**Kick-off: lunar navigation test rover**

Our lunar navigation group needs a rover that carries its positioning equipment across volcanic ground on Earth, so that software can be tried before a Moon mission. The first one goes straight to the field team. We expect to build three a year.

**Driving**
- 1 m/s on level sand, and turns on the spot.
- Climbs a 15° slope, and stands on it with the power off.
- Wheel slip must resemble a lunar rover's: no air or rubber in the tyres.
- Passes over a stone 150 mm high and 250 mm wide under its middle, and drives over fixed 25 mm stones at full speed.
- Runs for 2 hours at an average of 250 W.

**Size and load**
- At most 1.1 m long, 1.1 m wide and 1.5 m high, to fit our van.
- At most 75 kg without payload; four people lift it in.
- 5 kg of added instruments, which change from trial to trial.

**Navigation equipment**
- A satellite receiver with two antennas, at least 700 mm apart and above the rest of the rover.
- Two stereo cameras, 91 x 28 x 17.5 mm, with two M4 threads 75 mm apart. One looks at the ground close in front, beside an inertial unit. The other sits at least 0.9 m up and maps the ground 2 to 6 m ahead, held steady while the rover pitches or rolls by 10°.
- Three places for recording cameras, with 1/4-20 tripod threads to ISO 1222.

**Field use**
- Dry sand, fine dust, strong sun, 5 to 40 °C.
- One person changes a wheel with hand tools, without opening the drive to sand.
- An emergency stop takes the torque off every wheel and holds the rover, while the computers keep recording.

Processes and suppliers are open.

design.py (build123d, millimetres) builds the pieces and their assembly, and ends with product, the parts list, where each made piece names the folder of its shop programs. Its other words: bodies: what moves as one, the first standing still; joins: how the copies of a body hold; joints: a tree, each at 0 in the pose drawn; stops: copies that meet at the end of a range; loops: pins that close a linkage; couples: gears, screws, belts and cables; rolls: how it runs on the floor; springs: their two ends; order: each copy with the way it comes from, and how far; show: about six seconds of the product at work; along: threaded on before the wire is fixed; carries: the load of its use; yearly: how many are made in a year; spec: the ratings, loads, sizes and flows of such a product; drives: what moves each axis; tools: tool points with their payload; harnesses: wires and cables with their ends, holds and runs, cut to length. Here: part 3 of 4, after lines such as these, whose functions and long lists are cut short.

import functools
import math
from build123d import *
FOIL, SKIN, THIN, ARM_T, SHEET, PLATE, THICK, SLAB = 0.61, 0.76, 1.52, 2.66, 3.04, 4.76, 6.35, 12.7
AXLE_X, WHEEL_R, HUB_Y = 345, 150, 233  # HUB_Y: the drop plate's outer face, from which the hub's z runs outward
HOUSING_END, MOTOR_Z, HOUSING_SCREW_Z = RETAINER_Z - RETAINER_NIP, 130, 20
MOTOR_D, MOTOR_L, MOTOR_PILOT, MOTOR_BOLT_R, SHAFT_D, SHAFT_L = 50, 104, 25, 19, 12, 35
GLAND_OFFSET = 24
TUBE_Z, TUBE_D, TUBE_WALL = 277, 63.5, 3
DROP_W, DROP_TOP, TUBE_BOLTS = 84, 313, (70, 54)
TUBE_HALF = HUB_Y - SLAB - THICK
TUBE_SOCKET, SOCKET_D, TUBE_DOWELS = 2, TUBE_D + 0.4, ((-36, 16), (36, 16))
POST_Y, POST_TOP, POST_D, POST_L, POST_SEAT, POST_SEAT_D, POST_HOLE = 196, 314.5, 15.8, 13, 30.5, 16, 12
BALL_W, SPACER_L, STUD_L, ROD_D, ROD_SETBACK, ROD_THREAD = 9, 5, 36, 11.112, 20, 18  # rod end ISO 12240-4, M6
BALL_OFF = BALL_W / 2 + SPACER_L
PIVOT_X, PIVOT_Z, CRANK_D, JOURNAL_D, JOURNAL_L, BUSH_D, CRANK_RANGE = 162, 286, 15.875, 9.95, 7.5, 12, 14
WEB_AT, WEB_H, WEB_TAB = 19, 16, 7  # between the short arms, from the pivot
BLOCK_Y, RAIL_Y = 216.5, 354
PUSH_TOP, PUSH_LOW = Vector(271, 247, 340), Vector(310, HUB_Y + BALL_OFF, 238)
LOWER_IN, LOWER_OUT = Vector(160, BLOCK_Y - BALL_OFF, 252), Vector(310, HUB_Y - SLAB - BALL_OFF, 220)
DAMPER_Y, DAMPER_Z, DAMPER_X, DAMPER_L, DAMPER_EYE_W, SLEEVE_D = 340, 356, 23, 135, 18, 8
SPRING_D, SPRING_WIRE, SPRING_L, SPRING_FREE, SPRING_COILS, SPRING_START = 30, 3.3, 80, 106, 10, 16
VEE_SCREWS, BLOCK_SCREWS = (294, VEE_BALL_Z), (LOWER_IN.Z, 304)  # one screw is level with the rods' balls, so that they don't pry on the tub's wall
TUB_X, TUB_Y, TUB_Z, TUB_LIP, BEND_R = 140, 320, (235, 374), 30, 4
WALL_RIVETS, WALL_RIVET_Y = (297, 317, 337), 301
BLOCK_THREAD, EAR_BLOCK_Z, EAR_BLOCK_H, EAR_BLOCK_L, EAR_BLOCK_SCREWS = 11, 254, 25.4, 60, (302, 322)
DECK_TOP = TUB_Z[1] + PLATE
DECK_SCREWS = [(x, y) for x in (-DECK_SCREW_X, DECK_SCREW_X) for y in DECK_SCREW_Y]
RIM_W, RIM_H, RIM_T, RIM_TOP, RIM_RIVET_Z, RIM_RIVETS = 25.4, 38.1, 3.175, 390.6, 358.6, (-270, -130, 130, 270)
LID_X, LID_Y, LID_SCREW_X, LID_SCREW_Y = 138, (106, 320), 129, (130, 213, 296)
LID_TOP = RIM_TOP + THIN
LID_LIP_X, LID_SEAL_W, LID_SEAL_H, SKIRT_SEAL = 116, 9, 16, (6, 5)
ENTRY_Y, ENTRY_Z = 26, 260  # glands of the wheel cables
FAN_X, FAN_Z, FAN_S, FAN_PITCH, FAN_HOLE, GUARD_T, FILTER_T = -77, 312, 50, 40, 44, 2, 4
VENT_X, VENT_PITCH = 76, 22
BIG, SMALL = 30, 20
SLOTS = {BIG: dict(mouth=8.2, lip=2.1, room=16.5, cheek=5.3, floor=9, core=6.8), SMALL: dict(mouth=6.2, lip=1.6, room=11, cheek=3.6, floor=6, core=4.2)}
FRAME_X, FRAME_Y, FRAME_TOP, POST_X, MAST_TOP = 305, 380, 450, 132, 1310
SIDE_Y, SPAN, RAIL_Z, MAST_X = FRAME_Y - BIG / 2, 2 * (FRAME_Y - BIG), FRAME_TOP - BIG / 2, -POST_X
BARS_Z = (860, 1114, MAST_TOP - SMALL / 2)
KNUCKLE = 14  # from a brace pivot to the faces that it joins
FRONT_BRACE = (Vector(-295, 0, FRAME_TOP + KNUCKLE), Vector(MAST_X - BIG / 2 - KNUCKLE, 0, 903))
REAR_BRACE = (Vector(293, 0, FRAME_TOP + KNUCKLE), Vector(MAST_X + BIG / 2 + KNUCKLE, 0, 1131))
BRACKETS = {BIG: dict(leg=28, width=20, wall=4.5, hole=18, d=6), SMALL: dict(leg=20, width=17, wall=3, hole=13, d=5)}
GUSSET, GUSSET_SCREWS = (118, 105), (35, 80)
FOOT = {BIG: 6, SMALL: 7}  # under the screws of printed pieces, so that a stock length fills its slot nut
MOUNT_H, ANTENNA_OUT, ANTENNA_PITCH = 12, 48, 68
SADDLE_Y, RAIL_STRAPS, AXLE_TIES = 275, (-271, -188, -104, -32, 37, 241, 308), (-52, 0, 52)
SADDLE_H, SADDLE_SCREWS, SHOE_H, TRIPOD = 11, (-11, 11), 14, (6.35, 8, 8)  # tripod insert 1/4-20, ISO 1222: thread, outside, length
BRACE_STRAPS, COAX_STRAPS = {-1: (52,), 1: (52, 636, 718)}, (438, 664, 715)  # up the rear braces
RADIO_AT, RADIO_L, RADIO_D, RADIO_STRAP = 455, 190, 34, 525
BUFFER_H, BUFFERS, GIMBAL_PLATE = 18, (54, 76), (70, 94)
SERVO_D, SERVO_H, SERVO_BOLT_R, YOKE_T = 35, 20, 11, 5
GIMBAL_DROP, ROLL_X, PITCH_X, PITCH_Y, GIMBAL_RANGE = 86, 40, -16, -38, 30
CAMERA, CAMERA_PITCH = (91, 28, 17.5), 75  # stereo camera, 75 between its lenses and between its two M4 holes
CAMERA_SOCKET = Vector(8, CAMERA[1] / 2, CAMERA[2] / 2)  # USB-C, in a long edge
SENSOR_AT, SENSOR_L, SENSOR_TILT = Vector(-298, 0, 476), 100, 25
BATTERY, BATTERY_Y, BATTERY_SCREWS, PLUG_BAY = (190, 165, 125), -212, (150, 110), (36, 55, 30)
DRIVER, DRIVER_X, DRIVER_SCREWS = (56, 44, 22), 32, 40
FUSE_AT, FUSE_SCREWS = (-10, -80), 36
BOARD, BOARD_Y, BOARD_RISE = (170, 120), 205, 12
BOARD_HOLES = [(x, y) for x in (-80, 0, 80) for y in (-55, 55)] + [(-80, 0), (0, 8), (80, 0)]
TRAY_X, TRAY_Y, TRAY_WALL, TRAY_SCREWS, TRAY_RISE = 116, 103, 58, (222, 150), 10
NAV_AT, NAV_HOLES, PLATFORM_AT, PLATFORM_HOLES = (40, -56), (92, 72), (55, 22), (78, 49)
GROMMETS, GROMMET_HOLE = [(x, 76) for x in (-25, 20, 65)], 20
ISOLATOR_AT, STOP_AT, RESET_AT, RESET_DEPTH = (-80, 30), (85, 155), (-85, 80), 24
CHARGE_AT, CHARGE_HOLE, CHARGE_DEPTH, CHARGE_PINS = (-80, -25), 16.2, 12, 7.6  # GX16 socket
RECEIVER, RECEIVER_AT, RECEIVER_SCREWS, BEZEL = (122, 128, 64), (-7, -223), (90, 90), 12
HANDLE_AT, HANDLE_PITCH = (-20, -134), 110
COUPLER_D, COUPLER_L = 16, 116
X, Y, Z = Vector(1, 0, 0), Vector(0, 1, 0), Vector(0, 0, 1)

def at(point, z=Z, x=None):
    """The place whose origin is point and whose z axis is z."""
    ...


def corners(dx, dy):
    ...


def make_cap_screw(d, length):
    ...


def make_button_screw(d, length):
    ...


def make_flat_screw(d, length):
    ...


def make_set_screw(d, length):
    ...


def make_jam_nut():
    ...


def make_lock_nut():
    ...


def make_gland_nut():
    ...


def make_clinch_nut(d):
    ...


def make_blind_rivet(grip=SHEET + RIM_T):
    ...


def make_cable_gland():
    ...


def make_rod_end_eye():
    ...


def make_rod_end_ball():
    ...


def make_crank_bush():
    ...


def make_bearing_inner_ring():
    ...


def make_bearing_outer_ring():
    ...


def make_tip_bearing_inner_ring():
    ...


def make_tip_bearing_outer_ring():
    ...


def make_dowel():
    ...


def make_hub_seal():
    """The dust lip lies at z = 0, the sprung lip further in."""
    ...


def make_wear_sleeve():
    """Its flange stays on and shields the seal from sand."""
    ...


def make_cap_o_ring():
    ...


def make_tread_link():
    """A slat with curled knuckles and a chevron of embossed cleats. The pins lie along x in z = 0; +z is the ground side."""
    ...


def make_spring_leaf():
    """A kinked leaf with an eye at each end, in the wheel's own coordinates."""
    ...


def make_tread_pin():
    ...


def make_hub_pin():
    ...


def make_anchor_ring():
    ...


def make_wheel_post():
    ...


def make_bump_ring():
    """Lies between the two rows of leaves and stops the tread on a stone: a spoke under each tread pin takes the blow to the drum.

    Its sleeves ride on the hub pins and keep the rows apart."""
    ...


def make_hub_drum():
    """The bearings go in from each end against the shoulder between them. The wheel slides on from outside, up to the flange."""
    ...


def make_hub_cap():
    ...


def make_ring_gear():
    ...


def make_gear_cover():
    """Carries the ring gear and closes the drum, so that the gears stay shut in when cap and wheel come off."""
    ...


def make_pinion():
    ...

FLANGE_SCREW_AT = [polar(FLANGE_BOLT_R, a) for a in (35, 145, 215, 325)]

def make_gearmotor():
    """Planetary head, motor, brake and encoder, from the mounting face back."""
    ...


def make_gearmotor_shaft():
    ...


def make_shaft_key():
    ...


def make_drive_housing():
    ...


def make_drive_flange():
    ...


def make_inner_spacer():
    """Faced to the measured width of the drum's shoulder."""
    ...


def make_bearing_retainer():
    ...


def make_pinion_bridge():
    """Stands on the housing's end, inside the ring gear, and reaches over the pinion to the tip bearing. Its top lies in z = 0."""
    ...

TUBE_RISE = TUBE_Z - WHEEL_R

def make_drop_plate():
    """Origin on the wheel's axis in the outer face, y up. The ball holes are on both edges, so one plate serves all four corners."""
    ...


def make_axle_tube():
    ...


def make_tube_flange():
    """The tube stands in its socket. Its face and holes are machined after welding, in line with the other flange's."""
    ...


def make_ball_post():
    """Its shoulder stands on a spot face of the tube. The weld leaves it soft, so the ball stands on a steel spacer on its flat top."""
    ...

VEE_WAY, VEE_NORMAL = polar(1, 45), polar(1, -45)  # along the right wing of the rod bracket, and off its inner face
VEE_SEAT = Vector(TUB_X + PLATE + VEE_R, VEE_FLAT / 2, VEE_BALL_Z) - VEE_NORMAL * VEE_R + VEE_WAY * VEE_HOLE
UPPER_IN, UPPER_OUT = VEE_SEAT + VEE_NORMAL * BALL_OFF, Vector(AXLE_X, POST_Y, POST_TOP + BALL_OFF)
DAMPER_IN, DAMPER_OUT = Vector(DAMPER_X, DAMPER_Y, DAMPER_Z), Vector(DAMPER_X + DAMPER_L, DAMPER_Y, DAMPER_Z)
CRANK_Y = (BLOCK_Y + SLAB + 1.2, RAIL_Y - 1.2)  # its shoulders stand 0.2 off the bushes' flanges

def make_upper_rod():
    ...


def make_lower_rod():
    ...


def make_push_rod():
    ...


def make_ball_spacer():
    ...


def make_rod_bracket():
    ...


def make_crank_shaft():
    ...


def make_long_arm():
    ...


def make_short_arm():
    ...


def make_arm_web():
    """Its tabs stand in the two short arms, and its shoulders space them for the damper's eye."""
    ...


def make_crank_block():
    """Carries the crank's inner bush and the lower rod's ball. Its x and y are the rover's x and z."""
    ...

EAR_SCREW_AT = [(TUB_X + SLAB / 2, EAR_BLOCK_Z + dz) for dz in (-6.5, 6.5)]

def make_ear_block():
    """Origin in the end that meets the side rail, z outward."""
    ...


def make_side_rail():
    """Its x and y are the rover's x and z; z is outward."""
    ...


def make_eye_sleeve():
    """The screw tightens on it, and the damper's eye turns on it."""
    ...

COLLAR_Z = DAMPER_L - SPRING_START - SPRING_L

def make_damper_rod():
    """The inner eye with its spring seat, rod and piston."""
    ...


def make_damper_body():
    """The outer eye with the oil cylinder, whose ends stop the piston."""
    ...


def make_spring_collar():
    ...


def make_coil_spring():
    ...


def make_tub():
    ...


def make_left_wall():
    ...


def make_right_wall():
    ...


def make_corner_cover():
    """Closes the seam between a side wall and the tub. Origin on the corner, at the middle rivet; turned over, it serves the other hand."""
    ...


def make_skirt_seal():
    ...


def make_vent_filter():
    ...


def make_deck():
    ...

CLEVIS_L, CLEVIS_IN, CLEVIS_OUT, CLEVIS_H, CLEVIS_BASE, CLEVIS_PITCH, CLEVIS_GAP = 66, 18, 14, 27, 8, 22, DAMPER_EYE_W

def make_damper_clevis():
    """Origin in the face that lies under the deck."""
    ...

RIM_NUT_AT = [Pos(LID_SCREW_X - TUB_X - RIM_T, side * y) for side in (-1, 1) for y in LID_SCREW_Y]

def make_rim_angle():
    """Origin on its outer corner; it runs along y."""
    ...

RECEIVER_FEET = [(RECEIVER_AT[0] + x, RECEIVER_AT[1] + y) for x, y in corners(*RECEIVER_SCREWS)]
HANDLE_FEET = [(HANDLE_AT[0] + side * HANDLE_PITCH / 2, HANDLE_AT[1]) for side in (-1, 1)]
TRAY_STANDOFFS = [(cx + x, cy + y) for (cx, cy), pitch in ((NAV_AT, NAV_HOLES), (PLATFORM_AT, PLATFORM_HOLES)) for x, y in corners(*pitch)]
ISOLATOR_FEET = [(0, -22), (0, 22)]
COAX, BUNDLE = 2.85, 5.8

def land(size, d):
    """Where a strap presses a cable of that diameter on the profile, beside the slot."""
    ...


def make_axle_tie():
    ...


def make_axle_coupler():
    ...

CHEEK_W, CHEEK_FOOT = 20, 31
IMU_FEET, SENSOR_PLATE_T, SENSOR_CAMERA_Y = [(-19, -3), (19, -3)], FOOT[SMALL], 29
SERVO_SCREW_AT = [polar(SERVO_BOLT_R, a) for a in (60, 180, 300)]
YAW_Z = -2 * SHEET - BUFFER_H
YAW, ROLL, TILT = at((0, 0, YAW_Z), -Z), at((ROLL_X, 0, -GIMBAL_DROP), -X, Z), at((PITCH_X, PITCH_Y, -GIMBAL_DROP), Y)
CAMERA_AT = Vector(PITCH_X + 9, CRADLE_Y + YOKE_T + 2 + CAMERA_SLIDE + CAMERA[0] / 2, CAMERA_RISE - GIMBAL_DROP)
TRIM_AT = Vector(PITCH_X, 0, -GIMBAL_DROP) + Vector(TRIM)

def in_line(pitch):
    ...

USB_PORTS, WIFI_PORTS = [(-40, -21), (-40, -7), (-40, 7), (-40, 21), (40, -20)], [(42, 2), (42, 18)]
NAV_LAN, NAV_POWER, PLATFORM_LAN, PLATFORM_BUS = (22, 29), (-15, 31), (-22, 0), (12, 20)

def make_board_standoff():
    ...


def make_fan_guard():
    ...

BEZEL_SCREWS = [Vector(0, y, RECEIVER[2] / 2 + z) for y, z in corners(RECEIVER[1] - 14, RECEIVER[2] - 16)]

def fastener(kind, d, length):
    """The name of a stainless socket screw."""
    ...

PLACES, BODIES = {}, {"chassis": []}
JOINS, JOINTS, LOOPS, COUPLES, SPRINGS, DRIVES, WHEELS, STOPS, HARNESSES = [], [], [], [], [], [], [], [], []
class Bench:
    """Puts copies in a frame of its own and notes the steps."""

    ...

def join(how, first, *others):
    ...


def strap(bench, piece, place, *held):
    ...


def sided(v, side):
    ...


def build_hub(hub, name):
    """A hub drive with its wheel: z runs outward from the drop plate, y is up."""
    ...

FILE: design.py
def build_axle(end, name):
    """A welded tube, two drop plates and two hubs."""
    axle, hubs = end.aside(body=name + " axle"), {}
    tube = axle.put("Axle tube", Pos(AXLE_X, 0, TUBE_Z))
    join("weld", tube, *axle.each("Ball post", [Pos(AXLE_X, side * POST_Y, POST_TOP) for side in (-1, 1)]))  # TIG
    join("weld", tube, *axle.each("Tube flange", [at((AXLE_X, side * TUBE_HALF, TUBE_Z), Y * side, X * -side) for side in (-1, 1)]))  # both stand on the jig's plate
    for side in (-1, 1):
        corner, frame = corner_name(end, name, side), at((AXLE_X, side * HUB_Y, WHEEL_R), Y * side, X * -side)
        plate, hub = axle.on(frame), axle.aside(frame)
        dowelled = axle.aside(frame)
        drop = dowelled.put("Drop plate")
        join("press", drop, *dowelled.each("Dowel", [Pos(x, TUBE_RISE + y, -SLAB - 5) for x, y in TUBE_DOWELS], -Z))
        plate.fit(drop, dowelled)
        for x, y in corners(*TUBE_BOLTS):
            plate.put(fastener("Cap", 5, 16), at((x, TUBE_RISE + y, -SLAB - THICK), -Z), path=[-Z * 18, X * x])
        hubs[side] = {"plate": drop, "tube": tube, **build_hub(hub, corner)}
        plate.fit(corner + " hub", hub)
        plate.screws("Cap", 6, 25, [at(p - Z * SLAB, -Z) for p in FLANGE_SCREW_AT])
    coupler = axle.put("Axle coupler", Pos(AXLE_X, 0, TUBE_Z - (TUBE_D + COUPLER_D) / 2), -Z)
    for y in AXLE_TIES:
        strap(axle, "Axle tie", at((AXLE_X, y, TUBE_Z), -Y), tube, coupler)
    return axle, {side: {**hub, "coupler": coupler} for side, hub in hubs.items()}


def corner_name(end, name, side):
    return name + (" right" if end.way(Y * side).Y > 0 else " left")


def build_rod(end, name, piece, ends, way):
    """A rod with two rod ends; ends: (ball's centre, its bolt's axis, the body that it is bolted to), twice."""
    rod, (a, _, _), (b, _, _) = end.aside(body=name), *ends
    rod.put(piece, at((a + b) / 2, b - a))
    for (centre, bolt, body), out in zip(ends, ((a - b).normalized(), (b - a).normalized())):
        rod.put("Jam nut", at(centre - out * ROD_SETBACK, out))
        rod.step([rod.copy("Rod end eye", at(centre, out, bolt.cross(out))), rod.copy("Rod end ball", at(centre, bolt), body)], out)
    end.fit(name, rod, way, 25)


def build_crank(end, corner, side):
    crank, pivot = end.aside(body=corner + " crank"), Vector(PIVOT_X, 0, PIVOT_Z)
    shaft, arms = crank.put("Crank shaft", at(pivot + Y * side * sum(CRANK_Y) / 2, Y)), []
    for piece, tip, gap, way in (("Long arm", PUSH_TOP, BALL_OFF, -side), ("Short arm", DAMPER_OUT, DAMPER_EYE_W / 2, side)):
        for face in (-way, way):
            if (piece, face) == ("Short arm", way):
                web = crank.put("Arm web", at(pivot + Y * side * tip.Y, -Y, tip - pivot) * at(X * WEB_AT, Y), Y * way)
            arms.append(crank.put(piece, at(pivot + Y * (side * tip.Y + face * gap + ARM_T * (face > 0)), -Y, tip - pivot), Y * way, 50))
    join("weld", shaft, *arms)  # TIG, in a jig
    join("weld", web, *arms[2:])
    STOPS.append({"joint": crank.body, "at": -CRANK_RANGE, "between": [arms[0], tub]})
    end.fit(crank.body, crank, Y * side, 20)
    end.joint(crank.body, "hinge", "chassis", crank.body, pivot + Y * side * sum(CRANK_Y) / 2, -Y, range=[-CRANK_RANGE, CRANK_RANGE])


def build_damper(end, corner, side):
    inner, outer, out = sided(DAMPER_IN, side), sided(DAMPER_OUT, side), Y * side
    rod, can, crank = corner + " damper rod", corner + " damper", corner + " crank"
    damper = end.aside(body=can)
    halves = damper.step([damper.copy("Damper rod", at(inner, X, Z), rod), damper.copy("Damper body", at(outer, -X, Z))])
    spring = damper.put("Coil spring", at(inner + X * SPRING_START, X), travel=140, body=rod)
    damper.put("Spring collar", at(outer - X * COLLAR_Z, -X), X, 60)
    for eye, body in ((inner, "chassis"), (outer, crank)):
        damper.put("Eye sleeve", at(eye, Y), body=body)
    STOPS.append({"joint": crank, "at": CRANK_RANGE, "between": halves})
    end.fit(can, damper, path=[-Z * 28, -X * 40, out * 60])
    end.screws("Button", 6, 30, [at(inner + out * CLEVIS_OUT, out)])
    cheek = DAMPER_EYE_W / 2 + ARM_T
    end.screws("Button", 6, 35, [at(outer - out * cheek, -out)], crank)
    end.put("Lock nut", at(outer + out * cheek, out), travel=15, body=crank)
    end.joint(rod, "hinge", "chassis", rod, inner, Y)
    end.joint(can, "slide", rod, can, (inner + outer) / 2, X)
    LOOPS.append({"between": [can, crank], "at": end.point(outer), "axis": Y})
    SPRINGS.append({"copy": spring, "from": [rod, end.point(inner + X * SPRING_START)], "to": [can, end.point(inner + X * (SPRING_START + SPRING_L))]})


def hang_axle(end, name):
    """Two lower rods, two upper rods in a V and two push rods leave the axle its bounce and its roll."""
    axle, hubs = build_axle(end, name)
    for side in (-1, 1):
        corner, inward = corner_name(end, name, side), Y * -side
        near, far = sided(LOWER_IN, side), sided(LOWER_OUT, side)
        end.put("Ball spacer", at(near - inward * BALL_OFF, inward))
        build_rod(end, corner + " lower rod", "Lower rod", [(near, inward, "chassis"), (far, inward, axle.body)], inward)
        end.screws("Cap", 6, 25, [at(near + inward * BALL_W / 2, inward)])
        end.joint(corner + " lower rod", "ball", "chassis", corner + " lower rod", near, Y)
    end.fit(axle.body, axle, X, 200)
    for side in (-1, 1):
        corner, out = corner_name(end, name, side), Y * side
        lower, upper, push, crank = (f"{corner} {part}" for part in ("lower rod", "upper rod", "push rod", "crank"))
        far = sided(LOWER_OUT, side)
        end.put("Ball spacer", at(far + out * BALL_OFF, -out), -Z, 15, axle.body)
        end.screws("Cap", 6, 25, [at(far - out * BALL_W / 2, -out)], axle.body)
        if side < 0:
            end.joint(axle.body, "ball", lower, axle.body, far, Y)
        else:
            LOOPS.append({"type": "ball", "between": [lower, axle.body], "at": end.point(far), "axis": Y})

        near, far, bolt = sided(UPPER_IN, side), sided(UPPER_OUT, side), sided(VEE_NORMAL, side)
        end.put("Ball spacer", at(sided(VEE_SEAT, side), bolt), travel=10)
        end.put("Ball spacer", at(far - Z * BALL_OFF), travel=10, body=axle.body)
        build_rod(end, upper, "Upper rod", [(near, bolt, "chassis"), (far, Z, axle.body)], Z)
        end.put("Lock nut", at(sided(VEE_SEAT, side) - bolt * PLATE, -bolt), -Z, 20)
        end.screws("Cap", 6, 30, [at(near + bolt * BALL_W / 2, bolt)])
        end.screws("Cap", 6, 25, [at(far + Z * BALL_W / 2)], axle.body)
        end.joint(upper, "ball", "chassis", upper, near, bolt)
        LOOPS.append({"type": "ball", "between": [upper, axle.body], "at": end.point(far), "axis": Z})

        near, far, cheek = sided(PUSH_TOP, side), sided(PUSH_LOW, side), BALL_OFF + ARM_T
        end.put("Ball spacer", at(far - out * BALL_OFF, out), travel=10, body=axle.body)
        build_rod(end, push, "Push rod", [(near, out, crank), (far, out, axle.body)], Z)
        end.each("Ball spacer", [at(near - way * BALL_OFF, way) for way in (Y, -Y)], Z, 20, crank)
        end.put(fastener("Cap", 6, 25), at(far + out * BALL_W / 2, out), body=axle.body, path=[out * 26, -X * 40, -out * 8, -Z * 120])
        end.screws("Button", 6, 35, [at(near + out * cheek, out)], crank)
        end.put("Lock nut", at(near - out * cheek, -out), travel=15, body=crank)
        end.joint(push, "ball", crank, push, near, Y)
        LOOPS.append({"type": "ball", "between": [push, axle.body], "at": end.point(far), "axis": Y})
    return hubs


rover = Bench()
ENDS = {"rear": rover.on(), "front": rover.on(Rot(0, 0, 180))}
INSIDE = TUB_X - SHEET

# The tub, with all that is screwed to it from inside
tub = rover.put("Tub")
join("press", tub, *rover.each("Clinch nut M5", [at((x, y, TUB_Z[1] - SHEET), -Z) for x, y in DECK_SCREWS], travel=10))
join("press", tub, *rover.each("Board standoff", [Pos(x, BOARD_Y + y, TUB_Z[0]) for x, y in BOARD_HOLES], -Z))
ENTRIES = {}
for name, end in ENDS.items():
    end.put("Rod bracket", way=X)
    end.screws("Button", 6, 16, [at((TUB_X + PLATE, 0, z), X) for z in VEE_SCREWS])
    end.each("Lock nut", [at((INSIDE, 0, z), -X) for z in VEE_SCREWS], travel=15)
    for side in (-1, 1):
        middle = side * (BLOCK_Y + SLAB / 2)
        block = end.put("Crank block", at((0, middle, 0), -Y), X)
        join("press", block, end.put("Crank bush", at((PIVOT_X, side * (BLOCK_Y + SLAB), PIVOT_Z), Y * side)))
        end.put("Ear block", at((TUB_X + SLAB / 2, side * RAIL_Y, EAR_BLOCK_Z), Y * side), X)
        end.screws("Cap", 5, 12, [at((INSIDE, middle, z), -X) for z in BLOCK_SCREWS] + [at((INSIDE, side * y, EAR_BLOCK_Z), -X) for y in EAR_BLOCK_SCREWS])
        ENTRIES[name, side] = end.put("Cable gland", at((TUB_X, side * ENTRY_Y, ENTRY_Z), X))
        end.put("Gland nut", at((INSIDE, side * ENTRY_Y, ENTRY_Z), -X), travel=15)
for piece, end in zip(("Right wall", "Left wall"), ENDS.values()):
    join("glue", tub, end.put("Skirt seal", Pos(0, RAIL_Y - 0.5 - SKIRT_SEAL[0] / 2, TUB_Z[0] + SHEET)))
    wall = end.put(piece, Pos(0, TUB_Y, 0), Y, 60)  # a bead of seam sealant closes its edges and the reliefs at its corners
    for way in (-1, 1):
        end.put("Corner cover", at((way * TUB_X, TUB_Y, WALL_RIVETS[1]), Z * way, X * way), Y)
        end.each("Long blind rivet", [at((way * (TUB_X + THIN), WALL_RIVET_Y, z), X * way) for z in WALL_RIVETS], travel=16)
join("glue", wall, *rover.each("Vent filter", [at((x, SHEET - TUB_Y, DAMPER_Z), Y) for x in (-VENT_X, VENT_X)]))

# Cranks, side rails, deck and dampers
for name, end in ENDS.items():
    for side in (-1, 1):
        build_crank(end, corner_name(end, name, side), side)
for name, end in zip(("right", "left"), ENDS.values()):
    rail = end.aside()
    join("press", rail.put("Side rail", at((0, RAIL_Y, 0), Y, -X)), *rail.each("Crank bush", [at((x, RAIL_Y, PIVOT_Z), -Y) for x in (-PIVOT_X, PIVOT_X)]))
    end.fit(name + " side rail", rail, Y)
    end.screws("Flat", 5, 16, [at((way * x, RAIL_Y + THICK, z), Y) for way in (-1, 1) for x, z in EAR_SCREW_AT])
deck = rover.put("Deck", Pos(0, 0, TUB_Z[1]))
rover.screws("Button", 5, 12, [Pos(x, y, DECK_TOP) for x, y in DECK_SCREWS])
for end in ENDS.values():
    end.put("Damper clevis", Pos(0, DAMPER_Y, TUB_Z[1]), Y, 60)
    end.screws("Button", 5, 12, [Pos(way * CLEVIS_PITCH / 2, DAMPER_Y, DECK_TOP) for way in (-1, 1)])
    rim = end.aside(Pos(TUB_X + RIM_T, 0, RIM_TOP))
    join("press", name := rim.put("Rim angle"), *rim.each("Clinch nut M4", [place * at(-Z * RIM_T, -Z) for place in RIM_NUT_AT]))
    end.fit(name, rim)
    end.each("Blind rivet", [at((TUB_X + RIM_T, y, RIM_RIVET_Z), X) for y in RIM_RIVETS], travel=14)
for name, end in ENDS.items():
    for side in (-1, 1):
        build_damper(end, corner_name(end, name, side), side)
HUBS = {name: hang_axle(end, name) for name, end in ENDS.items()}

# Electrics in the tub
FLOOR, TRAY_TOP = TUB_Z[0] + SHEET, DECK_TOP + THIN
under = lambda x, y: at((x, y, TUB_Z[0]), -Z)
FAN_Y = TUB_Y - SHEET - FILTER_T - GUARD_T  # the fan blows inward through its filter, so that the tub leaks outward
for piece, y in (("Fan filter", TUB_Y - SHEET), ("Fan guard", FAN_Y + GUARD_T), ("Fan", FAN_Y)):
    fan = rover.put(piece, at((FAN_X, y, FAN_Z), -Y), path=[-Y * 30, Z * 130])
rover.screws("Button", 4, 16, [at((FAN_X + x, TUB_Y, FAN_Z + z), Y) for x, z in corners(FAN_PITCH, FAN_PITCH)])
DRIVERS = {}
for name, end in ENDS.items():
    for side in (-1, 1):
        DRIVERS[name, side] = end.put("Motor driver", Pos(DRIVER_X, side * ENTRY_Y, FLOOR), travel=170)
        end.screws("Button", 4, 10, [under(DRIVER_X + x, side * ENTRY_Y) for x, _ in in_line(DRIVER_SCREWS)])
fuse = rover.put("Main fuse", Pos(*FUSE_AT, FLOOR), travel=170)
rover.screws("Button", 4, 12, [under(FUSE_AT[0] + x, FUSE_AT[1]) for x, _ in in_line(FUSE_SCREWS)])
board = rover.put("Power board", Pos(0, BOARD_Y, TUB_Z[0] + BOARD_RISE), travel=170)
rover.screws("Button", 3, 6, [Pos(x, BOARD_Y + y, TUB_Z[0] + BOARD_RISE + 1.6) for x, y in BOARD_HOLES], travel=170)
battery = rover.put("Battery", Pos(0, BATTERY_Y, FLOOR), travel=170)
rover.screws("Button", 6, 12, [under(x, BATTERY_Y + y) for x, y in corners(*BATTERY_SCREWS)])

# The open tray with both computers
shelf = rover.aside(Pos(0, 0, DECK_TOP))
tray = shelf.put("Computer tray")
join("press", tray, *shelf.each("Tray standoff", [Pos(*p) for p in TRAY_STANDOFFS], -Z))
shelf.each("Grommet", [Pos(*p) for p in GROMMETS])
isolator = shelf.step([shelf.copy(piece, Pos(*ISOLATOR_AT, THIN)) for piece in ("Isolator", "Isolator key")])[0]

shelf.screws("Button", 4, 8, [Pos(*ISOLATOR_AT) * at(p, -Z) for p in ISOLATOR_FEET])
charge_socket = shelf.put("Charge socket", Pos(*CHARGE_AT), -Z)
shelf.put("Charge nut", Pos(*CHARGE_AT, THIN))
reset = shelf.step([shelf.copy(piece, Pos(*RESET_AT, THIN)) for piece in ("Reset button", "Reset cap")])[0]
shelf.put("Charge nut", at((*RESET_AT, 0), -Z))
navigator = shelf.put("Navigation computer", Pos(*NAV_AT, TRAY_RISE))
platform = shelf.put("Platform computer", Pos(*PLATFORM_AT, TRAY_RISE))
shelf.screws("Button", 3, 6, [Pos(*p, TRAY_RISE + 1.6) for p in TRAY_STANDOFFS])
rover.fit("tray", shelf)
rover.screws("Button", 4, 6, [Pos(*p, TRAY_TOP) for p in corners(*TRAY_SCREWS)])


def slot_nuts(bench, place, seats):
    """seats, in the piece's coordinates: (point on the profile's face, its normal, way of the slot, profile, thread, thickness clamped)."""
    here = bench.on(place)
    for point, normal, slot, size, d, _ in seats:
        name = here.copy(f"{'Large' if size == BIG else 'Small'} slot nut M{d}", at(Vector(point) - normal * SLOTS[size]["lip"], normal, slot))
        here.step([name], normal, 12, turn={"at": here.point(point), "axis": here.way(normal), "angle": 90})


def slot_screws(bench, place, seats, beside=None):
    """beside: the screws are brought in from that side, as something stands opposite them."""
    for point, normal, _, size, d, clamped in seats:
        length = max(n for n in (8, 10, 12, 16) if n <= clamped + SLOTS[size]["floor"] - 0.5)
        bench.on(place).put(fastener("Button", d, length), at(Vector(point) + normal * clamped, normal), travel=length + 2,
                            path=None if beside is None else [normal * 100, beside * 60])


def mount(bench, piece, place, seats, beside=None):
    """Screws a piece to the slots of profiles."""
    slot_nuts(bench, place, seats)
    name = bench.on(place).put(piece, way=sum((seat[1] for seat in seats), Vector()).normalized(), travel=30)
    slot_screws(bench, place, seats, beside)
    return name


def bracket(bench, point, along, normal, size=BIG):
    """A corner bracket: one leg lies along a profile of that size, the other on a large one."""
    b = BRACKETS[size]
    seats = [(X * b["hole"], Z, X, size, b["d"], b["wall"]), (Z * b["hole"], X, Z, BIG, b["d"], b["wall"])]
    mount(bench, "Large bracket" if size == BIG else "Small bracket", at(point, normal, along), seats, None if size == BIG else Y)


def brace(bench, piece, pivots, side, facing):
    """Gives the brace's name and its frame: z up the brace from the lower pivot, y off its upper face."""
    low, high = (p + Y * side * SIDE_Y for p in pivots)
    length, frame, out = (high - low).length, at(low, high - low, -Y * facing.X), Y * side
    for point, normal in ((low, Z), (high, facing)):
        mount(bench, "Pivot fork", at(point, normal, out.cross(normal)), [(-Z * KNUCKLE, Z, X, BIG, 5, 4)])
    strut = bench.aside(frame)
    name = strut.put(piece, Pos(0, 0, KNUCKLE))
    for z, way in ((0, -Z), (length, Z)):
        strut.put("Pivot tongue", at(Z * z, way, Y))
        strut.screws("Button", 5, 12, [at(Z * z - way * (KNUCKLE - 4), way)], travel=30)
    bench.fit(name, strut, Plane(frame).y_dir)
    bench.screws("Button", 5, 25, [at(p + out * SMALL / 2, out) for p in (low, high)])
    return name, frame


# Frame and arch, squared on a table
arch = rover.aside()
LONG_RAILS = {-1: arch.put("Long rail", at((-FRAME_X, -SIDE_Y, RAIL_Z), X))}
front_rail, rear_rail = arch.each("Cross rail", [at((way * (FRAME_X - BIG / 2), -SPAN / 2, RAIL_Z), Y) for way in (-1, 1)], Z)
LONG_RAILS[1] = arch.put("Long rail", at((-FRAME_X, SIDE_Y, RAIL_Z), X), Y)
UPRIGHTS, BRACES, ANTENNAS = {}, {}, {}
for side in (-1, 1):
    UPRIGHTS[side] = arch.put("Upright", Pos(MAST_X, side * SIDE_Y, FRAME_TOP))
    arch.each("Frame post", [Pos(x, side * SIDE_Y, DECK_TOP) for x in (-POST_X, POST_X)], -Z)
    for way in (-1, 1):
        join("press", LONG_RAILS[side], arch.put("End cap", at((way * FRAME_X, side * SIDE_Y, RAIL_Z), X * way)))
        bracket(arch, (way * (FRAME_X - BIG), side * SPAN / 2, RAIL_Z), X * -way, Y * -side)
        bracket(arch, (MAST_X + way * BIG / 2, side * SIDE_Y, FRAME_TOP), X * way, Z)
        for x in (-POST_X, POST_X):
            bracket(arch, (x + way * BIG / 2, side * SIDE_Y, FRAME_TOP - BIG), X * way, -Z)
BARS = arch.each("Crossbar", [at((MAST_X, -SPAN / 2, z), Y) for z in BARS_Z], X)
for side in (-1, 1):
    for z in BARS_Z[:2]:
        bracket(arch, (MAST_X, side * SPAN / 2, z + SMALL / 2), Y * -side, Z, SMALL)
    mount(arch, "Gusset", at((MAST_X, side * SPAN / 2, MAST_TOP - SMALL), -Z, Y * -side),
          [(X * s, Z, X, SMALL, 5, FOOT[SMALL]) for s in GUSSET_SCREWS] + [(Z * s, X, Z, BIG, 5, FOOT[BIG]) for s in GUSSET_SCREWS], Y)
    brace(arch, "Front brace", FRONT_BRACE, side, -X)
    BRACES[side] = brace(arch, "Rear brace", REAR_BRACE, side, X)
rover.fit("frame and arch", arch, Z, 120)
for x, y in corners(2 * POST_X, 2 * SIDE_Y):
    rover.put(fastener("Button", 8, 20), at((x, y, TUB_Z[1]), -Z), path=[-Z * 25, Y * y])

# Antennas, camera feet, radio
for side in (-1, 1):
    head = rover.aside(at((MAST_X, side * SIDE_Y, MAST_TOP), Z, X * side))
    feet = [Pos(x, ANTENNA_OUT, MOUNT_H) for x, _ in in_line(ANTENNA_PITCH)]
    join("press", name := head.put("Antenna mount"), *head.each("Insert M4", feet))  # melted in
    rover.fit(name, head, Z, 80)
    rover.screws("Button", 8, 20, [head.frame * Pos(0, 0, MOUNT_H - 5)])
    ANTENNAS[side] = rover.put("Satellite antenna", Pos(MAST_X, side * (SIDE_Y + ANTENNA_OUT), MAST_TOP + MOUNT_H))
    rover.screws("Button", 4, 10, [head.frame * foot * Pos(0, 0, 4) for foot in feet])
saddle_seats = [(Vector(BIG / 2, y, -BIG / 2), X, Y, BIG, 5, FOOT[BIG]) for y in SADDLE_SCREWS]
TRIPOD_INSERTS = []
for piece, place, height, seats in (*[("Camera saddle", Pos(BIG / 2 - FRAME_X, side * SADDLE_Y, FRAME_TOP), SADDLE_H, saddle_seats) for side in (-1, 1)],
                                    ("Camera shoe", Pos(MAST_X, 0, BARS_Z[1] + SMALL / 2), SHOE_H, [(Y * y, Z, Y, SMALL, 5, FOOT[SMALL]) for y in (-26, 26)])):
    stand = rover.aside(place)
    name = stand.put(piece)
    TRIPOD_INSERTS.append(stand.put("Tripod insert", Pos(0, 0, height)))
    join("press", name, TRIPOD_INSERTS[-1])  # melted in
    slot_nuts(rover, place, seats)
    rover.fit(name, stand)
    slot_screws(rover, place, seats)
WHIP_PLACES = [at((MAST_X, 290, BARS_Z[1] + SMALL / 2), Z, -Y), BRACES[1][1] * at((-SMALL / 2, 0, 682), -X, Z)]
WHIPS = [mount(rover, "Whip aerial", place, [(X * 17, Z, X, SMALL, 5, 3)]) for place in WHIP_PLACES]
RADIO_PLACE = BRACES[-1][1] * Pos(0, -(SMALL + RADIO_D) / 2, RADIO_AT)
radio = rover.put("Radio", RADIO_PLACE, Y)
radio_strap = strap(rover, "Radio strap", BRACES[-1][1] * Pos(0, 0, RADIO_STRAP), BRACES[-1][0], radio)

# Localisation camera and inertial unit; the two end screws clamp the bar at its tilt
sensors = rover.aside()
LOOK = Vector(-math.cos(math.radians(SENSOR_TILT)), 0, -math.sin(math.radians(SENSOR_TILT)))
sensors.put("Sensor bar", at(SENSOR_AT - Y * SENSOR_L / 2, Y, LOOK))
SENSOR_FACE = at(SENSOR_AT + LOOK * SMALL / 2, LOOK, -Y)
plate = mount(sensors, "Sensor plate", SENSOR_FACE, [(X * x, Z, X, SMALL, 5, SENSOR_PLATE_T) for x in (-35, 35)])
face = sensors.on(SENSOR_FACE * Pos(0, 0, SENSOR_PLATE_T))
join("press", plate, *face.each("Insert M3", [Pos(*p) for p in IMU_FEET]))  # melted in
imu = face.put("Inertial unit", Pos(0, IMU_FEET[0][1]))
face.screws("Button", 3, 6, [Pos(*p, 2.5) for p in IMU_FEET])
ground_camera = face.put("Stereo camera", Pos(0, SENSOR_CAMERA_Y))  # upside down, with its socket on top
face.screws("Button", 4, 12, [at((x, SENSOR_CAMERA_Y, -SENSOR_PLATE_T), -Z) for x, _ in in_line(CAMERA_PITCH)])
for side in (-1, 1):
    sensors.put("Sensor cheek", at(SENSOR_AT + Y * side * SENSOR_L / 2, Y * side, X * -side))
    sensors.screws("Button", 5, 20, [at(SENSOR_AT + Y * side * (SENSOR_L / 2 + CHEEK_W - 10), Y * side)], travel=40)
seats = [((BIG / 2 - FRAME_X, side * (SENSOR_L / 2 + CHEEK_FOOT), FRAME_TOP), Z, Y, BIG, 5, FOOT[BIG]) for side in (-1, 1)]
slot_nuts(rover, Location(), seats)
rover.fit("sensor bar", sensors)
slot_screws(rover, Location(), seats)

# Gimbal: yaw, roll and pitch under a plate on four rubber mounts
GIMBAL = Pos(MAST_X, 0, BARS_Z[1] - SMALL / 2)
gimbal, SERVOS = rover.aside(GIMBAL), []
gimbal.put("Gimbal base plate", Pos(0, 0, YAW_Z))
for name, place, arm, wall in (("gimbal yaw", YAW, "Yaw arm", SHEET), ("gimbal roll", ROLL, "Roll arm", YOKE_T), ("gimbal pitch", TILT, "Camera cradle", YOKE_T)):
    servo = gimbal.step([gimbal.copy("Gimbal motor", place), gimbal.copy("Gimbal rotor", place, name)], Plane(place).z_dir, 30)
    gimbal.screws("Button", 3, 8 if wall == SHEET else 10, [place * at(p - Z * wall, -Z) for p in SERVO_SCREW_AT])
    gimbal.joint(name, "hinge", gimbal.body, name, (place * Pos(0, 0, SERVO_H / 2)).position, Plane(place).z_dir, range=[-GIMBAL_RANGE, GIMBAL_RANGE])
    DRIVES.append({"joint": name, "by": servo, "rated": 0.1, "peak": 0.25, "speed": 180})
    SERVOS.append(servo[0])
    gimbal = gimbal.on(body=name)
    carrier = gimbal.put(arm, way=Plane(place).z_dir)
    gimbal.screws("Button", 3, 8, [place * Pos(p + Z * (SERVO_H + YOKE_T)) for p in SERVO_SCREW_AT])
join("press", carrier, gimbal.put("Insert M4", at(TRIM_AT, -Z)))  # melted in
gimbal.put("Trim weight", at(TRIM_AT, -Z))
mast_camera = gimbal.put("Stereo camera", at(CAMERA_AT, -X, Y))
gimbal.screws("Button", 4, 10, [at(CAMERA_AT + Vector(YOKE_T, y, 0), X) for y, _ in in_line(CAMERA_PITCH)])
gimbal = gimbal.on(body="chassis")
gimbal.each("Rubber buffer", [Pos(*p, -SHEET) for p in corners(*BUFFERS)])
gimbal.put("Gimbal top plate", Pos(0, 0, -SHEET))
gimbal.screws("Button", 3, 8, [at((*p, z), way) for p in corners(*BUFFERS) for z, way in ((0, Z), (YAW_Z, -Z))])
seats = [(Y * y, -Z, Y, SMALL, 5, SHEET) for y in (-30, 30)]
slot_nuts(rover, GIMBAL, seats)
rover.fit("gimbal", gimbal, -Z)
slot_screws(rover, GIMBAL, seats)

# Straps for the aerial leads, and the lids
STRAPS = {-1: [(RADIO_STRAP, COAX, radio_strap)], 1: []}
for side, piece, d, stations in ((-1, "Coax strap", COAX, COAX_STRAPS), *[(side, "Brace strap", BUNDLE, BRACE_STRAPS[side]) for side in (-1, 1)]):
    STRAPS[side] += [(s, d, strap(rover, piece, BRACES[side][1] * Pos(0, 0, s), BRACES[side][0])) for s in stations]
RAIL_TIES = {y: strap(rover, "Rail strap", at((FRAME_X - BIG / 2, y, RAIL_Z), -Y), rear_rail) for y in RAIL_STRAPS}
OVER_FRAME = [Z * 130, X * 500]
cover = rover.aside(Pos(0, 0, LID_TOP))
battery_lid = cover.put("Battery lid", Rot(0, 0, 180))
join("glue", battery_lid, cover.put("Lid seal", Pos(0, 0, -THIN) * Rot(0, 0, 180), -Z))
receiver, BEZELS = cover.put("Receiver", Pos(*RECEIVER_AT)), {}
for name, turn in (("rear", 0), ("front", 180)):
    case_end = cover.on(Pos(*RECEIVER_AT) * Rot(0, 0, turn) * Pos((RECEIVER[0] + BEZEL) / 2, 0))
    BEZELS[name] = case_end.put("Receiver bezel", way=X)
    case_end.screws("Button", 3, 16, [at(p + X * (BEZEL / 2 - 3), X) for p in BEZEL_SCREWS])
cover.put("Lid handle", Pos(*HANDLE_AT))
cover.screws("Button", 4, 8, [at((*p, -THIN), -Z) for p in RECEIVER_FEET + HANDLE_FEET])
rover.fit("battery lid", cover, path=OVER_FRAME)
cover = rover.aside(Pos(0, 0, LID_TOP))
join("glue", cover.put("Power lid"), cover.put("Lid seal", Pos(0, 0, -THIN), -Z))
stop = cover.step([cover.copy(piece, Pos(*STOP_AT)) for piece in ("Stop button", "Stop knob")], Z, 60)[0]
cover.put("Stop nut", at((*STOP_AT, -THIN), -Z), travel=60)
rover.fit("power lid", cover, path=OVER_FRAME)
rover.step([rover.copy(fastener("Button", 4, 8), Pos(x, side * y, LID_TOP)) for x in (-LID_SCREW_X, LID_SCREW_X) for side in (-1, 1) for y in LID_SCREW_Y], path=OVER_FRAME)


# ---------------------------------------------------------------- wiring

def socket(copy, by, place, **more):
    """An end whose plug or lead leaves along the place's z."""
    return {"on": copy, "by": by, "at": place.position, "out": Plane(place).z_dir, "row": Plane(place).x_dir, **more}


def outlet(ref, **more):
    return {"board": board, "ref": ref, **more}


def gripped(copy, place):
    return {"by": copy, "at": place.position, "along": Plane(place).z_dir}


def tied(copy, point, along):
    return {"tie": copy, "at": Vector(point), "along": along}


def taped(copy, point, along):
    return {"by": "tape", "on": copy, "at": Vector(point), "along": along}


def harness(name, after, ends, runs, style=None, **content):
    """runs list the ends by name, and between them free lengths, points and the holds themselves. Between two holds with no length, the run is straight.

    style: the cover or dressing of the first run."""
    holds = {}

    def named(stop):
        if isinstance(stop, dict):
            key = next((k for k, hold in holds.items() if hold is stop), f"h{len(holds) + 1}")
            holds[key] = stop
            return key
        return stop

    def straight(a, b):
        return [round((a["at"] - b["at"]).length * 1.001, 1)] if isinstance(a, dict) and isinstance(b, dict) else []

    runs = [[item for before, stop in zip([None, *run], run) for item in (*straight(before, stop), named(stop))] for run in runs]
    HARNESSES.append({"name": name, **({"after": after} if after else {}), "ends": ends, "holds": holds,
                      "runs": [{"via": runs[0], **style}, *runs[1:]] if style else runs, **content})


def wired(name, after, a, route, b, wires, cover="twisted"):
    """Loose wires, pin to pin: (net, size and colour, amps)."""
    harness(name, after, {"a": a, "b": b}, [["a", *route, "b"]], cover and {"cover": cover},
            wires=[[net, f"a.{k}", f"b.{k}", *wire] for k, (net, *wire) in enumerate(wires, 1)])


def cabled(name, after, a, route, b, kind, d, **more):
    harness(name, after, {"a": a, "b": b}, [["a", *route, "b"]], cables=[{"kind": kind, "d": d, "from": "a", "to": "b", **more}])


def cores(wires):
    return [[net, str(k), str(k), colour, amps] for k, (net, colour, amps) in enumerate(wires, 1)]


def bus(rail, amps, power="{}", signal="{}"):
    return [(rail, power.format("red"), amps), ("GND", power.format("black"), amps), ("CANH", signal.format("yellow"), 0.05), ("CANL", signal.format("green"), 0.05)]


def port(computer, by, place, height):
    centre = NAV_AT if computer == navigator else PLATFORM_AT
    return socket(computer, by, Pos(*centre, DECK_TOP + TRAY_RISE + 1.6) * Pos(*place, height))


# Wheel drives: from the motor to the coupler under the axle, and with slack to the driver
# In the hybrid cable the encoder has two twisted pairs under a screen of their own, earthed at the driver, and its data are differential.
PEAK_AMPS, PHASE_AMPS, BRAKE_AMPS, MAIN_AMPS = 11.5, 9.4, 0.26, 38  # a driver at 25 N m; r.m.s. of that in blocks; the whole rover at rated torque
MOTOR_CABLE, HYBRID = "10x0.08 screened twisted pair PTFE robot cable", dict(amps=15, mm2=1.5)
MOTOR_CORES = cores([(phase, colour + " 1 mm2", PHASE_AMPS) for phase, colour in zip("UVW", ("red", "black", "white"))]
                    + [("BRAKE", "orange 0.25 mm2", BRAKE_AMPS), ("BRAKE_RETURN", "turquoise 0.25 mm2", BRAKE_AMPS)]
                    + [(net, colour, 0.05) for net, colour in (("V_SENSE", "pink"), ("GND_SENSE", "blue"), ("DATA_A", "green"), ("DATA_B", "yellow"), ("SCREEN", "grey"))])
COUPLER_Z = TUBE_Z - (TUBE_D + COUPLER_D) / 2
for k, (name, side, lane, length) in enumerate((("front", 1, -56, 265), ("front", -1, -30, 200), ("rear", 1, 6, 205), ("rear", -1, 42, 260)), 1):
    end, hub, corner = ENDS[name], HUBS[name][side], corner_name(ENDS[name], name, side).capitalize()
    place = lambda x, y, z, way=Y: end.frame * at((x, side * y, z), sided(way, side))
    low = WHEEL_R - GLAND_OFFSET
    cabled(corner + " motor lead", hub["gland"], socket(hub["motor"], "lead", place(AXLE_X, HUB_Y + MOTOR_Z - MOTOR_L, low, -Y)),
           [40, gripped(hub["gland"], place(AXLE_X, HUB_Y - 14, low)), 172, place(AXLE_X, 184, low + 30).position, place(AXLE_X, 180, 215).position,
            {**taped(hub["tube"], place(AXLE_X, 135, TUBE_Z - TUBE_D / 2 - 3.3).position, Y), "after": hub["coupler"]}, 43.5],
           socket(hub["coupler"], "push-pull 10", place(AXLE_X, COUPLER_L / 2, COUPLER_Z), fitted_in_place=True, after=hub["coupler"], **HYBRID),
           MOTOR_CABLE, 6.4, cores=MOTOR_CORES)
    cabled(corner + " axle lead", fuse, socket(hub["coupler"], "lead", place(AXLE_X - 18, ENTRY_Y, COUPLER_Z, -X)),
           [190, place(245, ENTRY_Y + 25, 245).position, gripped(ENTRIES[name, side], place(TUB_X + 14, ENTRY_Y, ENTRY_Z, X)), 84],
           socket(DRIVERS[name, side], "Mini-Fit 2x5", place(DRIVER_X + DRIVER[0] / 2, ENTRY_Y, FLOOR + 15, X), fitted_in_place=True, amps=13),  # high-current terminals
           MOTOR_CABLE, 6.4, cores=MOTOR_CORES)
    top = place(DRIVER_X - 8, ENTRY_Y, FLOOR + DRIVER[2] + 8, Z).position
    wired(corner + " driver feed", board, outlet(f"J{k + 1}", keyed="coding pins", amps=16), [length, (lane, 135, 315), (lane, top.Y + 30, 318)],
          socket(DRIVERS[name, side], "pluggable 5.08 5", Pos(top), keyed="coding pins", amps=16),
          bus(f"VM{k}", PEAK_AMPS, "AWG16 silicone {}", "AWG22 silicone {}") + [("RUN", "AWG22 silicone orange", 0.3)])

# Battery, main fuse, isolator and board
fuse_end = lambda way: socket(fuse, "ferrule", at((FUSE_AT[0] + 28 * way, FUSE_AT[1], FLOOR + 14), X * way))
isolator_end = lambda way: socket(isolator, "ferrule", at((ISOLATOR_AT[0], ISOLATOR_AT[1] + 7 * way, TRAY_TOP - 30), -Z))
battery_end = lambda by, way: socket(battery, by, at((80 * way, BATTERY_Y + BATTERY[1] / 2 - PLUG_BAY[1], FLOOR + BATTERY[2] - PLUG_BAY[2] / 2), Y))
first, second = {"at": Vector(80, -70, 305), "along": Y}, {"at": Vector(85, 75, 278), "along": Vector(-1, 1, -0.8).normalized()}
harness("Battery lead", battery, {"battery": battery_end("XT90", 1), "fuse": fuse_end(1),
                                  "isolator": isolator_end(1), "board": outlet("J1")},
        [["battery", 110, first, 125, taped(tub, (INSIDE - 2.8, 30, 310), Y), 80, second, 63, "board"],
         [first, 115, (72, -50, 280), (55, -72, 255), "fuse"], ["isolator", 260, (-66, 50, 327), (40, 50, 335), (98, 48, 312), second]],
        wires=[["GND", "battery.1", "board.1", "AWG10 silicone black", MAIN_AMPS], ["CELLS", "battery.2", "fuse.1", "AWG10 silicone red", MAIN_AMPS],
               ["VBAT", "isolator.1", "board.2", "AWG10 silicone red", MAIN_AMPS]])
wired("Fuse link", battery, fuse_end(-1), [60, taped(tub, (-88, -58, FLOOR + 2.8), Y), 175, (-92, -30, 268), (-90, 15, 295)], isolator_end(-1), [("FUSED", "AWG10 silicone red", MAIN_AMPS)], None)
cabled("Charge lead", "@tray", battery_end("XT30", -1), [205, (-80, -90, 340), (-80, -45, 325)],
       socket(charge_socket, "solder", at((*CHARGE_AT, DECK_TOP - CHARGE_DEPTH), -Z), pitch=CHARGE_PINS), "2x0.75 cable", 5.6, cores=cores(bus("CHARGE", 5)[:2]))

# Stop button, fan and computers
cabled("Stop lead", battery, outlet("J6"), [200, (75, 245, 295), (110, 215, 300), (100, 170, 315)], socket(stop, "ferrule", at((*STOP_AT, LID_TOP - 45), -Z), pitch=5),
       "4x0.34 cable", 4.6, cores=cores([(net, colour, 1.3) for net, colour in (("VSTOP", "red"), ("ARMED", "brown"), ("COIL", "white"), ("RUN", "orange"))]))
cabled("Reset lead", "@tray", outlet("J11"), [320, (20, 215, 335), (-60, 130, 325)], socket(reset, "solder", at((*RESET_AT, TRAY_TOP - RESET_DEPTH), -Z), pitch=3),
       "4x0.22 cable", 4, cores=cores([("READY", "brown", 0.2), ("COIL", "white", 0.2), ("RUN", "orange", 0.02), ("GND", "black", 0.02)]))
cabled("Fan lead", board, outlet("J7"), [125, (-35, 240, 285), (-28, 290, 295)], socket(fan, "lead", at((FAN_X + FAN_S / 2, FAN_Y - 4, FAN_Z - 14), X, Z)),
       "2x0.14 cable", 2.8, cores=cores(bus("+12V", 0.1)[:2]))
through = lambda k: [(*GROMMETS[k], TRAY_TOP + dz) for dz in (-18, 18)]
cabled("Navigation computer feed", "@tray", outlet("J8"), [405, (-47, 205, 320), (-30, 115, 345), *through(0), (-15, 52, 432), (15, -5, 438)],
       port(navigator, "JST VH 2", NAV_POWER, 10), "red 2x0.5 cable", 4.2, cores=cores(bus("+12V", 2.75)[:2]))
cabled("Platform computer feed", "@tray", outlet("J9"), [400, (-50, 230, 325), (5, 120, 345), *through(1), (42, 60, 435)],
       port(platform, "JST XH 5", PLATFORM_BUS, 7), "5x0.22 twisted pair cable", 4.3, cores=cores(bus("+5V", 1.2) + [("RUN_SENSE", "orange", 0.01)]))
cabled("Network lead", "@tray", port(navigator, "RJ45", NAV_LAN, 16), [130, (62, 5, 465)], port(platform, "RJ45", PLATFORM_LAN, 16), "yellow Cat6", 3.8)

# Gimbal: its feed hangs from the lowest crossbar, and loose fine wires cross the yaw and roll joints
on_gimbal = lambda *point: (GIMBAL * Pos(*point)).position
servo_end = lambda k, place, way: socket(SERVOS[k], "JST PH 4", GIMBAL * at((place * Pos(0, 0, 4)).position + way * SERVO_D / 2, way, way.cross(Plane(place).z_dir)))
BAR_FRONT, MAST_INSIDE, UNDER_BAR = MAST_X - SMALL / 2 - 2.1, SPAN / 2 - 2.1, BARS_Z[1] - SMALL / 2 - 2.1
hanger = tied(BARS[0], (BAR_FRONT, -215, BARS_Z[0] - 5), Y)
drape = Edge.make_spline([Vector(p) for p in ((-62, 219, 288), (10, 175, 322), (55, 105, 335), *through(2), (62, 70, 525), (-10, -10, 595), (-80, -90, 645),
                                              (-125, -150, 760), (-143, -192, 848))])
harness("Gimbal feed", "@gimbal", {"a": outlet("J10"), "b": servo_end(0, YAW, -Y)},
        [["a", 932, *[drape @ (k / 36) for k in range(37)], hanger],
         [hanger, 198, (BAR_FRONT - 2, -320, BARS_Z[0] + 8), tied(UPRIGHTS[-1], (MAST_X - 9, -MAST_INSIDE, 945), Z),
          taped(UPRIGHTS[-1], (MAST_X - 9, -MAST_INSIDE, 1060), Z), 68, *[taped(BARS[1], (MAST_X - 6, y, UNDER_BAR), Y) for y in (-306, -110)], 102, on_gimbal(0, -55, -32), "b"]],
        {"dressed": True},  # dressed inside the tub only: above the tray it hangs free
        cables=[{"kind": "4x0.22 twisted pair cable", "d": 4, "from": "a", "to": "b", "cores": cores(bus("VG", 1.2))}])
wired("Yaw loop", None, servo_end(0, YAW, Y), [115, on_gimbal(12, 48, -38), on_gimbal(34, 50, -68)], servo_end(1, ROLL, Y),
      bus("VG", 0.8, "AWG26 silicone {}", "AWG28 silicone {}"), "braid")
wired("Roll loop", None, servo_end(1, ROLL, -Y), [120, on_gimbal(38, -45, -95), on_gimbal(5, -55, -124)], servo_end(2, TILT, -Z),
      bus("VG", 0.4, "AWG26 silicone {}", "AWG28 silicone {}"), "braid")

# Cameras, inertial unit and receiver
usb = lambda k: port(navigator, "USB-A", USB_PORTS[k], 14)
receiver_end = lambda by, y, z: socket(BEZELS["front"], by, at((RECEIVER_AT[0] - RECEIVER[0] / 2 - BEZEL, RECEIVER_AT[1] + y, LID_TOP + z), -X))
cabled("Receiver lead", None, receiver_end("USB-C", 35, 36), [245, (-128, -160, 436), (-95, -100, 456), (-25, -78, 460)], usb(0), "black USB cable", 4, amps=0.8)
cabled("Inertial unit lead", None, socket(imu, "lead", SENSOR_FACE * at((0, IMU_FEET[0][1] - 12, SENSOR_PLATE_T + 7), -Y)),
       [395, (-310, 0, 425), (-280, -10, 402), (-200, -50, 415), (-110, -63, 445), (-25, -63, 458)], usb(1), "black USB cable", 3, amps=0.1)
cabled("Ground camera lead", None, socket(ground_camera, "USB-C", SENSOR_FACE * Pos(0, SENSOR_CAMERA_Y, SENSOR_PLATE_T) * at(CAMERA_SOCKET, Y), exit=-LOOK),
       [395, (-260, -10, 525), (-150, -35, 460), (-28, -49, 462)], usb(2), "black USB cable", 4, amps=0.6)
cabled("Mast camera lead", None, socket(mast_camera, "USB-C", GIMBAL * at(CAMERA_AT, -X, Y) * at(CAMERA_SOCKET, Y)),
       [215, (-160, 15, 925), (-152, 25, 872), tied(BARS[0], (BAR_FRONT, 90, BARS_Z[0] - 5), Y), tied(BARS[0], (BAR_FRONT, 285, BARS_Z[0] - 5), Y),
        116, tied(UPRIGHTS[1], (MAST_X - 9, MAST_INSIDE, 775), Z), tied(UPRIGHTS[1], (MAST_X - 9, MAST_INSIDE, 520), Z),
        490, (-132, 315, 462), (-85, 150, 455), (-35, 10, 465), (-8, -25, 460)], usb(3), "grey USB robot cable", 3.2, amps=0.6)

# Aerial leads: a loop from each mast head, down the rear braces and along the rear rail under their straps
on_brace = lambda side, *point: BRACES[side][1] * Pos(*point)
for side, name, bend, across, home in ((-1, "Left", 126, 246, 190), (1, "Right", 100, 243, 225)):
    down = [gripped(copy, on_brace(side, land(SMALL, d), (SMALL + d) / 2, s)) for s, d, copy in sorted(STRAPS[side], reverse=True)]
    inward = [gripped(RAIL_TIES[y], at((FRAME_X - BIG / 2 + land(BIG, BUNDLE), y, FRAME_TOP + BUNDLE / 2), Y)) for y in RAIL_STRAPS[::-side] if y * side > 0]
    lane = -116 + 4 * side
    ends = {"antenna": socket(ANTENNAS[side], "lead", at((MAST_X + 50, side * (SIDE_Y + ANTENNA_OUT) + 16, MAST_TOP + MOUNT_H + 6), X)),
            "receiver": receiver_end("SMA", -30 - 10 * side, 24)}
    runs = [["antenna", 278, (-48, side * 410 + 12, 1295), (-75, side * 380, 1170), *down, bend, (288, 345, 478) if side > 0 else (304, -343, 486), *inward,
             across, (254, 4 * side, 450), (190, lane + 45, 420), *[taped(battery_lid, (x, lane, LID_TOP + 1.5), X) for x in (125, -90)],
             home, (-150 - 6 * side, -190, 408), "receiver"]]
    cables = [{"kind": "coax", "d": 2.8, "from": "antenna", "to": "receiver"}]
    if side < 0:
        ends.update(radio=socket(radio, "lead", RADIO_PLACE * Rot(180, 0, 0)), usb=usb(4))
        runs += [["radio", 408, on_brace(side, -15, -8, 330).position, on_brace(side, -13, 13, 180).position, down[-1]],
                 [inward[-1], 266, (250, -4, 458), (170, -45, 462), (100, -72, 460), "usb"]]
        cables.append({"kind": "black USB cable", "d": 3.2, "from": "radio", "to": "usb", "amps": 0.5})
    else:
        for k, (lead, way, length) in enumerate((((0, 5, 9), Y, 125), ((-5, 0, 9), -X, 52))):
            ends.update({f"whip{k}": socket(WHIPS[k], "lead", WHIP_PLACES[k] * at(lead, way)), f"wifi{k}": port(navigator, "SMA", WIFI_PORTS[k], 10)})
            runs += [[f"whip{k}", length, down[k]], [inward[-1], 251, (254, 10 + 4 * k, 455), (105, -45 + 16 * k, 445), f"wifi{k}"]]
            cables.append({"kind": "coax", "d": 2.8, "from": f"whip{k}", "to": f"wifi{k}"})
    harness(name + " aerial leads", None, ends, runs, cables=cables)


def copies(piece, shape):
    return [place * shape for place in PLACES[piece]]


if __name__ == "__main__":
    assembly = Compound(children=[
        *copies("Tub", make_tub()),  # Tub
        *copies("Clinch nut M5", make_clinch_nut(5)),  # Clinch nut M5
        *copies("Board standoff", make_board_standoff()),  # Board standoff
        *copies("Rod bracket", make_rod_bracket()),  # Rod bracket
        *copies("Button screw M6x16", make_button_screw(6, 16)),  # Button screw M6x16
        *copies("Lock nut", make_lock_nut()),  # Lock nut
        *copies("Crank block", make_crank_block()),  # Crank block
        *copies("Crank bush", make_crank_bush()),  # Crank bush
        *copies("Ear block", make_ear_block()),  # Ear block
        *copies("Cap screw M5x12", make_cap_screw(5, 12)),  # Cap screw M5x12
        *copies("Cable gland", make_cable_gland()),  # Cable gland
        *copies("Gland nut", make_gland_nut()),  # Gland nut
        *copies("Right wall", make_right_wall()),  # Right wall
        *copies("Blind rivet", make_blind_rivet()),  # Blind rivet
        *copies("Left wall", make_left_wall()),  # Left wall
        *copies("Skirt seal", make_skirt_seal()),  # Skirt seal
        *copies("Corner cover", make_corner_cover()),  # Corner cover
        *copies("Long blind rivet", make_blind_rivet(2 * SHEET + THIN)),  # Long blind rivet
        *copies("Vent filter", make_vent_filter()),  # Vent filter
        *copies("Crank shaft", make_crank_shaft()),  # Crank shaft
        *copies("Long arm", make_long_arm()),  # Long arm
        *copies("Short arm", make_short_arm()),  # Short arm
        *copies("Arm web", make_arm_web()),  # Arm web
        *copies("Side rail", make_side_rail()),  # Side rail
        *copies("Flat screw M5x16", make_flat_screw(5, 16)),  # Flat screw M5x16
        *copies("Deck", make_deck()),  # Deck
        *copies("Button screw M5x12", make_button_screw(5, 12)),  # Button screw M5x12
        *copies("Damper clevis", make_damper_clevis()),  # Damper clevis
        *copies("Rim angle", make_rim_angle()),  # Rim angle
        *copies("Clinch nut M4", make_clinch_nut(4)),  # Clinch nut M4
        *copies("Damper rod", make_damper_rod()),  # Damper rod
        *copies("Damper body", make_damper_body()),  # Damper body
        *copies("Coil spring", make_coil_spring()),  # Coil spring
        *copies("Spring collar", make_spring_collar()),  # Spring collar
        *copies("Eye sleeve", make_eye_sleeve()),  # Eye sleeve
        *copies("Button screw M6x30", make_button_screw(6, 30)),  # Button screw M6x30
        *copies("Button screw M6x35", make_button_screw(6, 35)),  # Button screw M6x35
        *copies("Axle tube", make_axle_tube()),  # Axle tube
        *copies("Ball post", make_ball_post()),  # Ball post
        *copies("Tube flange", make_tube_flange()),  # Tube flange
        *copies("Drop plate", make_drop_plate()),  # Drop plate
        *copies("Cap screw M5x16", make_cap_screw(5, 16)),  # Cap screw M5x16
        *copies("Drive housing", make_drive_housing()),  # Drive housing
        *copies("Gearmotor", make_gearmotor()),  # Gearmotor
        *copies("Gearmotor shaft", make_gearmotor_shaft()),  # Gearmotor shaft
        *copies("Shaft key", make_shaft_key()),  # Shaft key
        *copies("Pinion", make_pinion()),  # Pinion
        *copies("Wear sleeve", make_wear_sleeve()),  # Wear sleeve
        *copies("Dowel", make_dowel()),  # Dowel
        *copies("Flat screw M4x12", make_flat_screw(4, 12)),  # Flat screw M4x12
        *copies("Set screw M4x5", make_set_screw(4, 5)),  # Set screw M4x5
        *copies("Pinion bridge", make_pinion_bridge()),  # Pinion bridge
        *copies("Tip bearing outer ring", make_tip_bearing_outer_ring()),  # Tip bearing outer ring
        *copies("Tip bearing inner ring", make_tip_bearing_inner_ring()),  # Tip bearing inner ring
        *copies("Cap screw M4x25", make_cap_screw(4, 25)),  # Cap screw M4x25
        *copies("Gear cover", make_gear_cover()),  # Gear cover
        *copies("Flat screw M4x20", make_flat_screw(4, 20)),  # Flat screw M4x20
        *copies("Bump ring", make_bump_ring()),  # Bump ring
        *copies("Wheel post", make_wheel_post()),  # Wheel post
        *copies("Button screw M4x20", make_button_screw(4, 20)),  # Button screw M4x20

        *copies("Drive flange", make_drive_flange()),  # Drive flange
        *copies("Button screw M4x10", make_button_screw(4, 10)),  # Button screw M4x10
        *copies("Hub drum", make_hub_drum()),  # Hub drum
        *copies("Spring leaf", make_spring_leaf()),  # Spring leaf
        *copies("Anchor ring", make_anchor_ring()),  # Anchor ring
        *copies("Button screw M4x8", make_button_screw(4, 8)),  # Button screw M4x8
        *copies("Hub pin", make_hub_pin()),  # Hub pin
        *copies("Tread link", make_tread_link()),  # Tread link
        *copies("Tread pin", make_tread_pin()),  # Tread pin
        *copies("Bearing outer ring", make_bearing_outer_ring()),  # Bearing outer ring
        *copies("Bearing inner ring", make_bearing_inner_ring()),  # Bearing inner ring
        *copies("Hub seal", make_hub_seal()),  # Hub seal
        *copies("Inner spacer", make_inner_spacer()),  # Inner spacer
        *copies("Bearing retainer", make_bearing_retainer()),  # Bearing retainer
        *copies("Ring gear", make_ring_gear()),  # Ring gear
        *copies("Cap O ring", make_cap_o_ring()),  # Cap O ring
        *copies("Hub cap", make_hub_cap()),  # Hub cap
        *copies("Flat screw M4x16", make_flat_screw(4, 16)),  # Flat screw M4x16
        *copies("Cap screw M6x25", make_cap_screw(6, 25)),  # Cap screw M6x25
        *copies("Axle coupler", make_axle_coupler()),  # Axle coupler
        *copies("Axle tie", make_axle_tie()),  # Axle tie
        *copies("Ball spacer", make_ball_spacer()),  # Ball spacer
        *copies("Lower rod", make_lower_rod()),  # Lower rod
        *copies("Jam nut", make_jam_nut()),  # Jam nut
        *copies("Rod end eye", make_rod_end_eye()),  # Rod end eye
        *copies("Rod end ball", make_rod_end_ball()),  # Rod end ball
        *copies("Upper rod", make_upper_rod()),  # Upper rod
        *copies("Cap screw M6x30", make_cap_screw(6, 30)),  # Cap screw M6x30
        *copies("Push rod", make_push_rod()),  # Push rod
        *copies("Fan guard", make_fan_guard()),  # Fan guard
